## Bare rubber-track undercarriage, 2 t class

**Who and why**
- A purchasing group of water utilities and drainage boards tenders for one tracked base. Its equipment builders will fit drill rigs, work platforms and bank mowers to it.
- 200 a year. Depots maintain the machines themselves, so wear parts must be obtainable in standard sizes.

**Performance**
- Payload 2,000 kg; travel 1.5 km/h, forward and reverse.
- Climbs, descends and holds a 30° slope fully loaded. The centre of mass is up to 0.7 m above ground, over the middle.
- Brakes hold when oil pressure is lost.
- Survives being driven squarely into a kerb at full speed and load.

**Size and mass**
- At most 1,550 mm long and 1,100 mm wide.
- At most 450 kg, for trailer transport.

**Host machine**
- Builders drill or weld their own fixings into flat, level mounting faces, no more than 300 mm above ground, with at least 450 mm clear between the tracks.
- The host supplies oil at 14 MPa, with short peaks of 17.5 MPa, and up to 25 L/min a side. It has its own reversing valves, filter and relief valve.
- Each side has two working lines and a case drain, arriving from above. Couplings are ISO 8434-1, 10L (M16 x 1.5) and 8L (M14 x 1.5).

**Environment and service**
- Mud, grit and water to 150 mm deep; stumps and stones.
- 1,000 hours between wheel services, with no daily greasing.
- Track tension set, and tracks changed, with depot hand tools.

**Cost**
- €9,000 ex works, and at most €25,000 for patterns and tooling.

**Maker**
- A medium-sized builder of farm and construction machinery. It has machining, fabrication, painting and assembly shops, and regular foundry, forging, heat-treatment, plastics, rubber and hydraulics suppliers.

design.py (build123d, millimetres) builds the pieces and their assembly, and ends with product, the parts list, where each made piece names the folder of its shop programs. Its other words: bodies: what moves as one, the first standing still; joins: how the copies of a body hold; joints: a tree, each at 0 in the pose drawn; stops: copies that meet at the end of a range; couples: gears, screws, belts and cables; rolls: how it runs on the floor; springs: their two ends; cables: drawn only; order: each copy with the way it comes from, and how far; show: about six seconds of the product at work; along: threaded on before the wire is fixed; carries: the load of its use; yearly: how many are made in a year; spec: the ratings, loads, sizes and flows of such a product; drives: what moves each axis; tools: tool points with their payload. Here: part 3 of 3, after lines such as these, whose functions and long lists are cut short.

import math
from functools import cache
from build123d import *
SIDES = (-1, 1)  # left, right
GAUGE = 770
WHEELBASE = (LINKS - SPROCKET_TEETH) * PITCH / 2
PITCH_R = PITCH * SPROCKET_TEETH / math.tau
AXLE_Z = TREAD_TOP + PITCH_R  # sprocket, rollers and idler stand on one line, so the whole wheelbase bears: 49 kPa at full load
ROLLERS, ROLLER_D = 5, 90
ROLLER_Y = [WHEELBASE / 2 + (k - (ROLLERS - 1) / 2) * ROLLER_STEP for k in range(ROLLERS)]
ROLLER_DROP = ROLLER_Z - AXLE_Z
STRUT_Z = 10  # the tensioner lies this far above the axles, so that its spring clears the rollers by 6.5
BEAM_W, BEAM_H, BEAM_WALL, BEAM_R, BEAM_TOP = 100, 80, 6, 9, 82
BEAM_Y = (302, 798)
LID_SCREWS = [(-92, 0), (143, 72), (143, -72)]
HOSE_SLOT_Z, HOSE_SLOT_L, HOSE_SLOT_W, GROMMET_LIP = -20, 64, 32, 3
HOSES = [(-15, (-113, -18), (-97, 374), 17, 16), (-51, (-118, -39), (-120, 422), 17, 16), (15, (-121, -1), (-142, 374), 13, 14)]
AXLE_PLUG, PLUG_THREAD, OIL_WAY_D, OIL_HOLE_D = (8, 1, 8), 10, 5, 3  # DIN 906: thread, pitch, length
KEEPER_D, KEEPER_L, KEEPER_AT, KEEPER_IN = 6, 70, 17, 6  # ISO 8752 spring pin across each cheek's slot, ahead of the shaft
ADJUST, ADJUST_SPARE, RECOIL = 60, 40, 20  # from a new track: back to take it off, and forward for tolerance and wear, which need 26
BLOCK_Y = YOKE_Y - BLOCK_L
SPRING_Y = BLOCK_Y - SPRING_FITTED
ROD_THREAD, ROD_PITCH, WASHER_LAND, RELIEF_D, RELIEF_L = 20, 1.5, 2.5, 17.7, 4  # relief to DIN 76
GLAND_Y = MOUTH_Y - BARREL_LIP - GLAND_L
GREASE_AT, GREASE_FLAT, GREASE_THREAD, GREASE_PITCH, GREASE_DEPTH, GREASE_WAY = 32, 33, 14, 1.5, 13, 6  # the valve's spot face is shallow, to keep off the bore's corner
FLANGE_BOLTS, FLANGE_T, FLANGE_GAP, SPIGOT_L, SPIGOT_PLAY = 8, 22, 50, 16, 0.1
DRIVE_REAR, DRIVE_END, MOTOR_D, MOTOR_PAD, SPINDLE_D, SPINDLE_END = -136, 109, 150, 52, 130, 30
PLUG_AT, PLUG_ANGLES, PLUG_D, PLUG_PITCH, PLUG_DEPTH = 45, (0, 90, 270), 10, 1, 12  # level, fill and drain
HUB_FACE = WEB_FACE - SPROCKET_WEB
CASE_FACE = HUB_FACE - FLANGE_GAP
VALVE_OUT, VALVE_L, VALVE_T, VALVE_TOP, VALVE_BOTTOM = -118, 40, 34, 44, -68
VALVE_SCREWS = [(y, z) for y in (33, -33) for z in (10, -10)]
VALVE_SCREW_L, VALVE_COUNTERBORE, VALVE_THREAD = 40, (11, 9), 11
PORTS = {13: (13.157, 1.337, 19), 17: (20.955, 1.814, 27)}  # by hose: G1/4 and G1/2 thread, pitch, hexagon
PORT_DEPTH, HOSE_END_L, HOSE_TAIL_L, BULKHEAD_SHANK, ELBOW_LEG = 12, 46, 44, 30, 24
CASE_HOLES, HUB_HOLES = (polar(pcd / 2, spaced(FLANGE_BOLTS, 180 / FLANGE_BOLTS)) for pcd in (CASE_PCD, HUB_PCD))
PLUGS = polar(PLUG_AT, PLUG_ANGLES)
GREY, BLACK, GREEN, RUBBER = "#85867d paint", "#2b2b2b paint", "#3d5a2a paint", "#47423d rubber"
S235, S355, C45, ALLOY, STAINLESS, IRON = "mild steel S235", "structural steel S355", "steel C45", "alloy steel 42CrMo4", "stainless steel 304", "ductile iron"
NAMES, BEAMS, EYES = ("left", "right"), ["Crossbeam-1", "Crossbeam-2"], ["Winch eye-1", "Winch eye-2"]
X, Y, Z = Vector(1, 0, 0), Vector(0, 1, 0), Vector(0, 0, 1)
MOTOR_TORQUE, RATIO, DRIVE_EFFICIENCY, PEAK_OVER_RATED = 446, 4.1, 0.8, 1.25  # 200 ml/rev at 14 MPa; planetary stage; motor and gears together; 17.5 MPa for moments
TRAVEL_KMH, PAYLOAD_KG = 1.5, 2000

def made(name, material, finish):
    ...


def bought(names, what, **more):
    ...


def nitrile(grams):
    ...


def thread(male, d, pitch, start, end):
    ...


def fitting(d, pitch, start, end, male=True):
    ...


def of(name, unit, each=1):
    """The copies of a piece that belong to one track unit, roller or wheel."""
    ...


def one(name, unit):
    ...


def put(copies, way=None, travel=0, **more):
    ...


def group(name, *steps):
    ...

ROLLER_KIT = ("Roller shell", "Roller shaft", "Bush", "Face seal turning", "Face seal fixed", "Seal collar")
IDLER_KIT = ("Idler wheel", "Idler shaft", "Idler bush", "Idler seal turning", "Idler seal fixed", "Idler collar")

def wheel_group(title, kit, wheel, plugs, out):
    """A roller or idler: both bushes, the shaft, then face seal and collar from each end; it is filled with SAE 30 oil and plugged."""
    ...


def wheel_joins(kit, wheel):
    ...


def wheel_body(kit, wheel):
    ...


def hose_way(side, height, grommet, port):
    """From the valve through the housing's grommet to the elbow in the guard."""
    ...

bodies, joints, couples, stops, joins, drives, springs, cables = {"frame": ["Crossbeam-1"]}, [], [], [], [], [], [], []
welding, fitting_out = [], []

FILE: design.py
for i, (side, name) in enumerate(zip(SIDES, NAMES)):
    out, centre = X * side, Vector(side * GAUGE / 2, 0, AXLE_Z)
    frame, belt, drive = f"Side frame {name}-1", one("Track", i), f"{name} drive"
    rollers = range(i * ROLLERS, (i + 1) * ROLLERS)
    idler_plugs = of("Axle plug", ROLLERS + i, 2)
    at = lambda y=0.0, z=0.0: list(centre + Vector(0, y, z))
    hinge = lambda moves, place, on="frame": {"name": moves, "type": "hinge", "on": on, "moves": moves, "at": place, "axis": [-1, 0, 0]}

    # ---- what moves
    bodies[drive] = [one("Drive hub", i), one("Sprocket", i), *of("Sprocket screw", i, FLANGE_BOLTS), *of("Plug washer", i, len(PLUGS)), *of("Oil plug", i, len(PLUGS))]
    bodies[f"{name} adjuster"] = [one(n, i) for n in ("Tension rod", "Grease piston", "Piston seal", "Spring plate", "Spring washer", "Spring nut")]
    bodies[f"{name} recoil"] = [*(one(n, i) for n in ("Spring block", "Yoke back", "Idler shaft")), *idler_plugs,
                                *(copy for n in ("Yoke cheek", "Yoke bolt", "Keeper pin", "Idler collar", "Idler seal fixed") for copy in of(n, i, 2))]
    bodies[f"{name} idler"] = wheel_body(IDLER_KIT, i)
    joints += [hinge(drive, at()),
               {"name": f"{name} adjuster", "type": "slide", "on": "frame", "moves": f"{name} adjuster", "at": at(GLAND_Y, STRUT_Z), "axis": list(Y), "range": [-ADJUST, 0], "holds_by": "load"},
               {"name": f"{name} recoil", "type": "slide", "on": f"{name} adjuster", "moves": f"{name} recoil", "at": at(BLOCK_Y, STRUT_Z), "axis": list(Y), "range": [-RECOIL, 0]},
               hinge(f"{name} idler", at(WHEELBASE), f"{name} recoil")]
    # grease behind the check valve holds the adjuster against the track; as the track wears it runs on by ADJUST_SPARE, up to the spill hole
    stops += [{"joint": f"{name} adjuster", "at": -ADJUST, "between": [one("Grease piston", i), one("Grease cylinder", i)]},
              {"joint": f"{name} adjuster", "at": 0, "between": [one("Idler wheel", i), belt]},
              *({"joint": f"{name} recoil", "at": end, "between": [one("Spring block", i), one(stop, i)]} for end, stop in ((-RECOIL, "Tension rod"), (0, "Spring washer")))]
    springs.append({"copy": one("Recoil spring", i), "from": [f"{name} adjuster", at(SPRING_Y, STRUT_Z)], "to": [f"{name} recoil", at(BLOCK_Y, STRUT_Z)]})
    couples.append({"follows": f"{name} idler", "drive": drive, "between": [one("Idler wheel", i), one("Sprocket", i)], "belt": belt})
    for k, y in zip(rollers, ROLLER_Y):
        moves = f"{name} roller {k % ROLLERS + 1}"
        bodies[moves] = wheel_body(ROLLER_KIT, k)
        joints.append(hinge(moves, at(y, ROLLER_DROP)))
        couples.append({"follows": moves, "drive": drive, "between": [one("Roller shell", k), one("Sprocket", i)], "belt": belt})
        joins += wheel_joins(ROLLER_KIT, k)
    rated = round(MOTOR_TORQUE * RATIO * DRIVE_EFFICIENCY, -1)
    drives.append({"joint": drive, "by": [one("Drive case", i), one("Drive hub", i)], "rated": rated, "peak": round(rated * PEAK_OVER_RATED, -1),
                   "speed": round(math.degrees(TRAVEL_KMH / 3.6 * 1000 / PITCH_R)), "brake": True})

    # ---- what is joined: all welds are MAG fillet welds; the groove between the frame's bend and the motor plate is welded full
    wall, rails, roller_rails = one("Outer wall", i), of("Guide rail", i, 2), of("Roller rail", i, 2)
    end_plate, bulkhead, web_plate, gusset, fork = ties = [one(n, i) for n in ("End plate", "Bulkhead", "Web plate", "Drive gusset", "Fork plate")]
    joins += [[frame, copy, "weld"] for copy in (wall, *BEAMS, rails[1], roller_rails[1], *ties, one("Wear strip", i), one("Motor plate", i))]
    joins += [[wall, copy, "weld"] for copy in (rails[0], roller_rails[0], *ties)]
    joins += [[gusset, end_plate, "weld"], [gusset, bulkhead, "weld"], [web_plate, rails[1], "weld"]]
    joins += [[f"Port guard {name}-1", copy, "weld"] for copy in (frame, BEAMS[0], one("Motor plate", i))]
    joins += [[one("Motor plate", i), copy, "weld"] for copy in (one("Housing wall", i), *of("Lid post", i, len(LID_SCREWS)))]
    joins += [[one("Yoke back", i), copy, "weld"] for copy in of("Yoke cheek", i, 2)]
    joins += [[pin, cheek, "press"] for pin, cheek in zip(of("Keeper pin", i, 2), of("Yoke cheek", i, 2))]
    joins += wheel_joins(IDLER_KIT, i)
    joins += [[one(a, i), one(b, i), how] for a, b, how in (
        ("Grease piston", "Tension rod", "press"), ("Spring plate", "Tension rod", "press"), ("Wiper", "Gland", "press"), ("Gland circlip", "Grease cylinder", "snap"), ("Grommet", "Housing wall", "snap"))]

    cables += [{"d": d, "finish": "black rubber", "through": hose_way(side, *way)} for *way, d, _ in HOSES]

    # ---- order of assembly
    welding.append(group(f"{name} outer wall", put(wall), put(rails[0], -out, 20), put(roller_rails[0], out, 20)))
    welding.append(group(f"{name} side frame", put(frame), put([end_plate, bulkhead, web_plate], out, 150), put([rails[1], gusset, fork], out, 150),
                         put(f"@{name} outer wall", out, 40), put(roller_rails[1], -out, 20), put(one("Wear strip", i), Z, 20),
                         put(one("Motor plate", i), -out, 30), put(of("Lid post", i, len(LID_SCREWS)), -out, 20), put(one("Housing wall", i), -out, 70)))
    fitting_out += [wheel_group(f"roller {k + 1}", ROLLER_KIT, k, [one("Axle plug", k)], out) for k in rollers]
    fitting_out += [*(put(f"@roller {k + 1}", -Z, 90) for k in rollers), put(of("Roller shim", i, ROLLERS), -Z, 40)]
    fitting_out += [put(of(n, i, 2 * ROLLERS)[end::2], way, 40) for end, way in enumerate((out, -out)) for n in ("Roller washer", "Roller bolt")]
    fitting_out += [
        group(f"{name} gland", put(one("Gland", i)), put(one("Wiper", i), Y, 10)),
        group(f"{name} grease piston", put(one("Grease piston", i)), put(one("Piston seal", i), -Y, 20)),
        group(f"{name} yoke", put(one("Yoke back", i)), *(put(copy, way, 20) for copy, way in zip(of("Yoke cheek", i, 2), (out, -out)))),
        wheel_group(f"{name} idler wheel", IDLER_KIT, i, idler_plugs, out),
        group(f"{name} tensioner", put(one("Tension rod", i)), put(f"@{name} gland", -Y, 100), put(f"@{name} grease piston", -Y, 30), put(one("Grease cylinder", i), -Y, 125),
              put(one("Gland circlip", i), Y, 480), put(one("Spring plate", i), Y, 390), put(one("Recoil spring", i), Y, 370), put(one("Spring block", i), Y, 100),
              put(one("Spring washer", i), Y, 75), put(one("Spring nut", i), Y, 75), put(f"@{name} yoke", Y, 20), put(of("Yoke bolt", i, 2), Y, 200),
              put(f"@{name} idler wheel", Y, 200), put(of("Keeper pin", i, 2), Z, 95)),
        put(f"@{name} tensioner", Y, 910), put(one("Cylinder washer", i), -Y, 60), put(one("Cylinder screw", i), -Y, 80),
        group(f"{name} travel drive", put([one("Drive case", i), one("Drive hub", i)]), *(put(of(n, i, len(PLUGS)), out, 15) for n in ("Plug washer", "Oil plug"))),
        put(one("Grommet", i), Y, 20), put(f"@{name} travel drive", out, 220), put(of("Drive screw", i, FLANGE_BOLTS), -out, 90),
        put(one("Counterbalance valve", i), -out, 60), *(put(copy, path=[list(Y * 52), list(-out * 60)]) for copy in of("Valve screw", i, len(VALVE_SCREWS))),
        *(put(copy, path=[list(Y * 14), list(-out * 60)]) for copy in (one("Drain hose end", i), *of("Working hose end", i, 2))),
        put(one("Sprocket", i), out, 150), put(of("Sprocket screw", i, FLANGE_BOLTS), out, 160),
        *(put(copy, path=[list(-Z * (BULKHEAD_SHANK + 0.5)), list(-out * 110)]) for copy in (*of("Working union", i, 2), one("Drain union", i))),
        put([one("Drain nut", i), *of("Working nut", i, 2)], Z, 30), put([one("Drain cap", i), *of("Working cap", i, 2)], Z, 15),
        put(belt, in_place="wound"),  # with the idler run back it is hooked over the sprocket and levered on
        put(one("Copper washer", i), out, 60), put(one("Grease valve", i), out, 70), put(one("Access cover", i), out, 50), put(of("Access bolt", i, 2), out, 60),
        put(one("Housing lid", i), -out, 20), put(of("Lid washer", i, len(LID_SCREWS)), -out, 10), put(of("Lid bolt", i, len(LID_SCREWS)), -out, 25)]

DRIVE = "planetary travel drive 2,200 N m, 4.1 to 1, with orbital hydraulic motor 200 ml/rev 14 MPa and spring-applied wet brake, 1,320 N m at the hub"
product = {
    "name": "Rubber track undercarriage, 2 t",
    "yearly": 200,
    "pieces": {
        # all that is welded into the frame is S355; side frames and port guards, which are bent, are S355MC
        **{k: v for n in ("Side frame left", "Side frame right", "Outer wall", "End plate", "Web plate", "Guide rail", "Roller rail", "Wear strip", "Housing wall", "Lid post",
                              "Port guard left", "Port guard right")
           for k, v in made(n, S355, GREY).items()},
        **{k: v for n in ("Crossbeam", "Winch eye", "Bulkhead", "Drive gusset", "Fork plate", "Motor plate") for k, v in made(n, S355, GREY).items()},
        **made("Access cover", S235, GREY), **made("Housing lid", S235, GREEN),
        **made("Roller shell", C45, BLACK), **made("Roller shaft", C45, "steel"), **made("Roller shim", STAINLESS, "steel"), **made("Seal collar", C45, "zinc steel"),
        **made("Idler wheel", ALLOY, BLACK), **made("Idler shaft", ALLOY, "steel"), **made("Idler collar", C45, "zinc steel"),
        **made("Yoke cheek", S355, BLACK), **made("Yoke back", S355, BLACK), **made("Spring block", C45, "blackened steel"), **made("Recoil spring", "spring steel", BLACK),
        **made("Spring plate", C45, "blackened steel"), **made("Tension rod", ALLOY, "chrome"), **made("Grease piston", IRON, "steel"), **made("Gland", IRON, "steel"),
        **made("Grease cylinder", C45, BLACK), **made("Sprocket", ALLOY, BLACK),
        **bought("Track", "rubber track 230 x 72 x 42, with steel cords and forged core bars", material="rubber NR", finish=RUBBER, grams=45000),
        # hexagon bolts are class 10.9 and cap screws 12.9; they and the spring's nut are set in threadlocker, and the seal collars in retaining compound, which seals them
        **bought("Lid bolt", "ISO4017 M8x16"), **bought("Access bolt", "ISO4017 M8x12"), **bought("Lid washer", "ISO7089 M8"),
        **bought("Roller bolt", "ISO4017 M12x25"), **bought("Cylinder screw", "ISO4017 M12x20"), **bought("Yoke bolt", "ISO4017 M10x30"),
        **bought("Roller washer", "ISO7089 M12"), **bought("Cylinder washer", "large washer ISO 7093 M12", material=S235, finish="zinc steel"),
        **bought("Sprocket screw, Drive screw", "ISO4762 M10x30"), **bought("Valve screw", f"ISO4762 M6x{VALVE_SCREW_L}"),
        **bought("Spring nut", f"ISO4032 M{ROD_THREAD}x{ROD_PITCH}"), **bought("Spring washer", f"ISO7089 M{ROD_THREAD}"),
        **bought("Axle plug", "taper plug DIN 906 M8 x 1", **fitting(*AXLE_PLUG[:2], 0, -AXLE_PLUG[2])),
        **bought("Bush", "flanged bush ISO 3547 30 x 34 x 20, steel-backed bronze", material="phosphor bronze", finish="phosphor bronze", grams=40),
        **bought("Idler bush", "flanged bush ISO 3547 30 x 34 x 26, steel-backed bronze", material="phosphor bronze", finish="phosphor bronze", grams=48),
        **bought("Face seal fixed, Face seal turning", "metal face seal 38 x 51 x 20, with toric rings", material="cast iron", finish="steel", grams=35),
        **bought("Idler seal fixed, Idler seal turning", "metal face seal 45 x 58 x 21, with toric rings", material="cast iron", finish="steel", grams=45),
        **bought("Keeper pin", f"spring pin ISO 8752 {KEEPER_D} x {KEEPER_L}", material="spring steel", finish="blackened steel"),
        **bought("Gland circlip", "circlip DIN 472 62 x 2", material="spring steel", finish="blackened steel", flexible=True),
        **bought("Piston seal", "piston seal 60 x 50 x 7, polyurethane", material="TPU", finish="#2b5fb0 plastic", grams=7), **bought("Wiper", "rod wiper 40 x 48 x 4 NBR", **nitrile(4)),
        **bought("Grommet", f"oval grommet {HOSE_SLOT_L} x {HOSE_SLOT_W} for 5 mm plate", **nitrile(9)),
        **bought("Copper washer", "sealing washer DIN 7603 A 14 x 20", material="copper", finish="copper"),
        **bought("Plug washer", "sealing washer DIN 7603 A 10 x 14", material="copper", finish="copper"),
        **bought("Grease valve", "track adjuster grease valve M14 x 1.5", **fitting(GREASE_THREAD, GREASE_PITCH, 0, -12)),
        **bought("Oil plug", "screw plug DIN 908 M10 x 1", **fitting(PLUG_D, PLUG_PITCH, 0, -8)),
        **bought("Drive case", DRIVE, material=IRON, finish=BLACK, grams=17000,
                 threads=[*(thread(False, 10, 1.5, (x, y, CASE_FACE), (x, y, CASE_FACE + FLANGE_T)) for x, y in CASE_HOLES),
                          *(thread(False, 6, 1, (MOTOR_PAD, y, VALVE_OUT + z), (MOTOR_PAD - VALVE_THREAD, y, VALVE_OUT + z)) for y, z in VALVE_SCREWS)]),
        **bought("Drive hub", DRIVE, material=IRON, finish=BLACK, grams=15000,
                 threads=[*(thread(False, 10, 1.5, (x, y, HUB_FACE), (x, y, HUB_FACE - FLANGE_T)) for x, y in HUB_HOLES),
                          *(thread(False, PLUG_D, PLUG_PITCH, (x, y, DRIVE_END), (x, y, DRIVE_END - PLUG_DEPTH)) for x, y in PLUGS)]),
        **bought("Counterbalance valve", "dual counterbalance valve with brake shuttle and one-way brake throttle, G1/2, 35 L/min", material=S235, finish="zinc steel", grams=1100,
                 threads=[thread(False, *PORTS[d][:2], (MOTOR_PAD + VALVE_L, z, 0), (MOTOR_PAD + VALVE_L - PORT_DEPTH - 2, z, 0)) for z, *_, d, _ in HOSES]),
        **bought("Drain hose end", "G1/4 adaptor with 1/4 inch hose end", **fitting(*PORTS[13][:2], 0, -PORT_DEPTH)),
        **bought("Working hose end", "G1/2 adaptor with 3/8 inch hose end", **fitting(*PORTS[17][:2], 0, -PORT_DEPTH)),
        **bought("Drain union", "bulkhead elbow union 8L with 1/4 inch hose end", **fitting(14, 1.5, 0, -BULKHEAD_SHANK)),
        **bought("Working union", "bulkhead elbow union 10L with 3/8 inch hose end", **fitting(16, 1.5, 0, -BULKHEAD_SHANK)),
        **bought("Drain nut", "ISO4035 M14x1.5"), **bought("Working nut", "ISO4035 M16x1.5"),
        **bought("Drain cap", "port cap M14 x 1.5", **fitting(14, 1.5, 0, 10, male=False)), **bought("Working cap", "port cap M16 x 1.5", **fitting(16, 1.5, 0, 10, male=False)),
    },
    "bodies": bodies,
    "joins": joins + [[beam, eye, "weld"] for beam, eye in zip(BEAMS, EYES)],
    "joints": joints,
    "stops": stops,
    "couples": couples,
    "springs": springs,
    "drives": drives,
    # the tracks lie on the floor, and the sprockets roll inside them
    "rolls": {"along": list(Y), "wheels": [[f"{name} drive", one("Sprocket", i)] for i, name in enumerate(NAMES)]},
    "tools": [{"on": "Crossbeam-1", "at": [0, sum(BEAM_Y) / 2, AXLE_Z + BEAM_TOP], "payload_kg": PAYLOAD_KG}],
    "carries": [{"on": BEAMS, "newtons": PAYLOAD_KG * 9.81}],
    # Supply: oil from the host machine, 14 MPa and 22 L/min a side, through one reversing valve section each; there are no electrics.
    # Each motor: working hoses A and B (3/8 inch, 33 MPa) from the port guard to its counterbalance valve, and a case drain (1/4 inch) back to the tank.
    # Each brake: it lies inside the drive, and the valve's shuttle lifts it with the working pressure as the valve opens.
    # Stop: with the host's levers centred, or its pump stopped, the valves shut and stop the machine; then springs apply the brakes, whose oil a one-way throttle lets out slowly.
    "cables": cables,
    "order": [*welding, put("@left side frame"), put(BEAMS, X, 20), put("@right side frame", X, 80), put(EYES, -Z, 20),
              *(put(f"Port guard {name}-1", X * -side, 30) for side, name in zip(SIDES, NAMES)), *fitting_out],
    "show": [{"move": {"roll": 900}, "seconds": 2.5}, {"move": {"roll": 0}, "seconds": 2.5},
             {"move": {f"{name} recoil": -RECOIL for name in NAMES}, "seconds": 0.4}, {"move": {f"{name} recoil": 0 for name in NAMES}, "seconds": 0.4},
             {"move": {f"{name} adjuster": -ADJUST for name in NAMES}, "seconds": 0.7}, {"move": {f"{name} adjuster": 0 for name in NAMES}, "seconds": 0.7}],
    "spec": {"grams": 410000, "size": [1000, 1400, 355],
             "loads": [{"joint": "left drive", "newton_metres": drives[0]["rated"]}, {"in": "Grease cylinder-1", "bar": 125}]},  # the idler meeting a kerb with 1.5 times the loaded weight
}
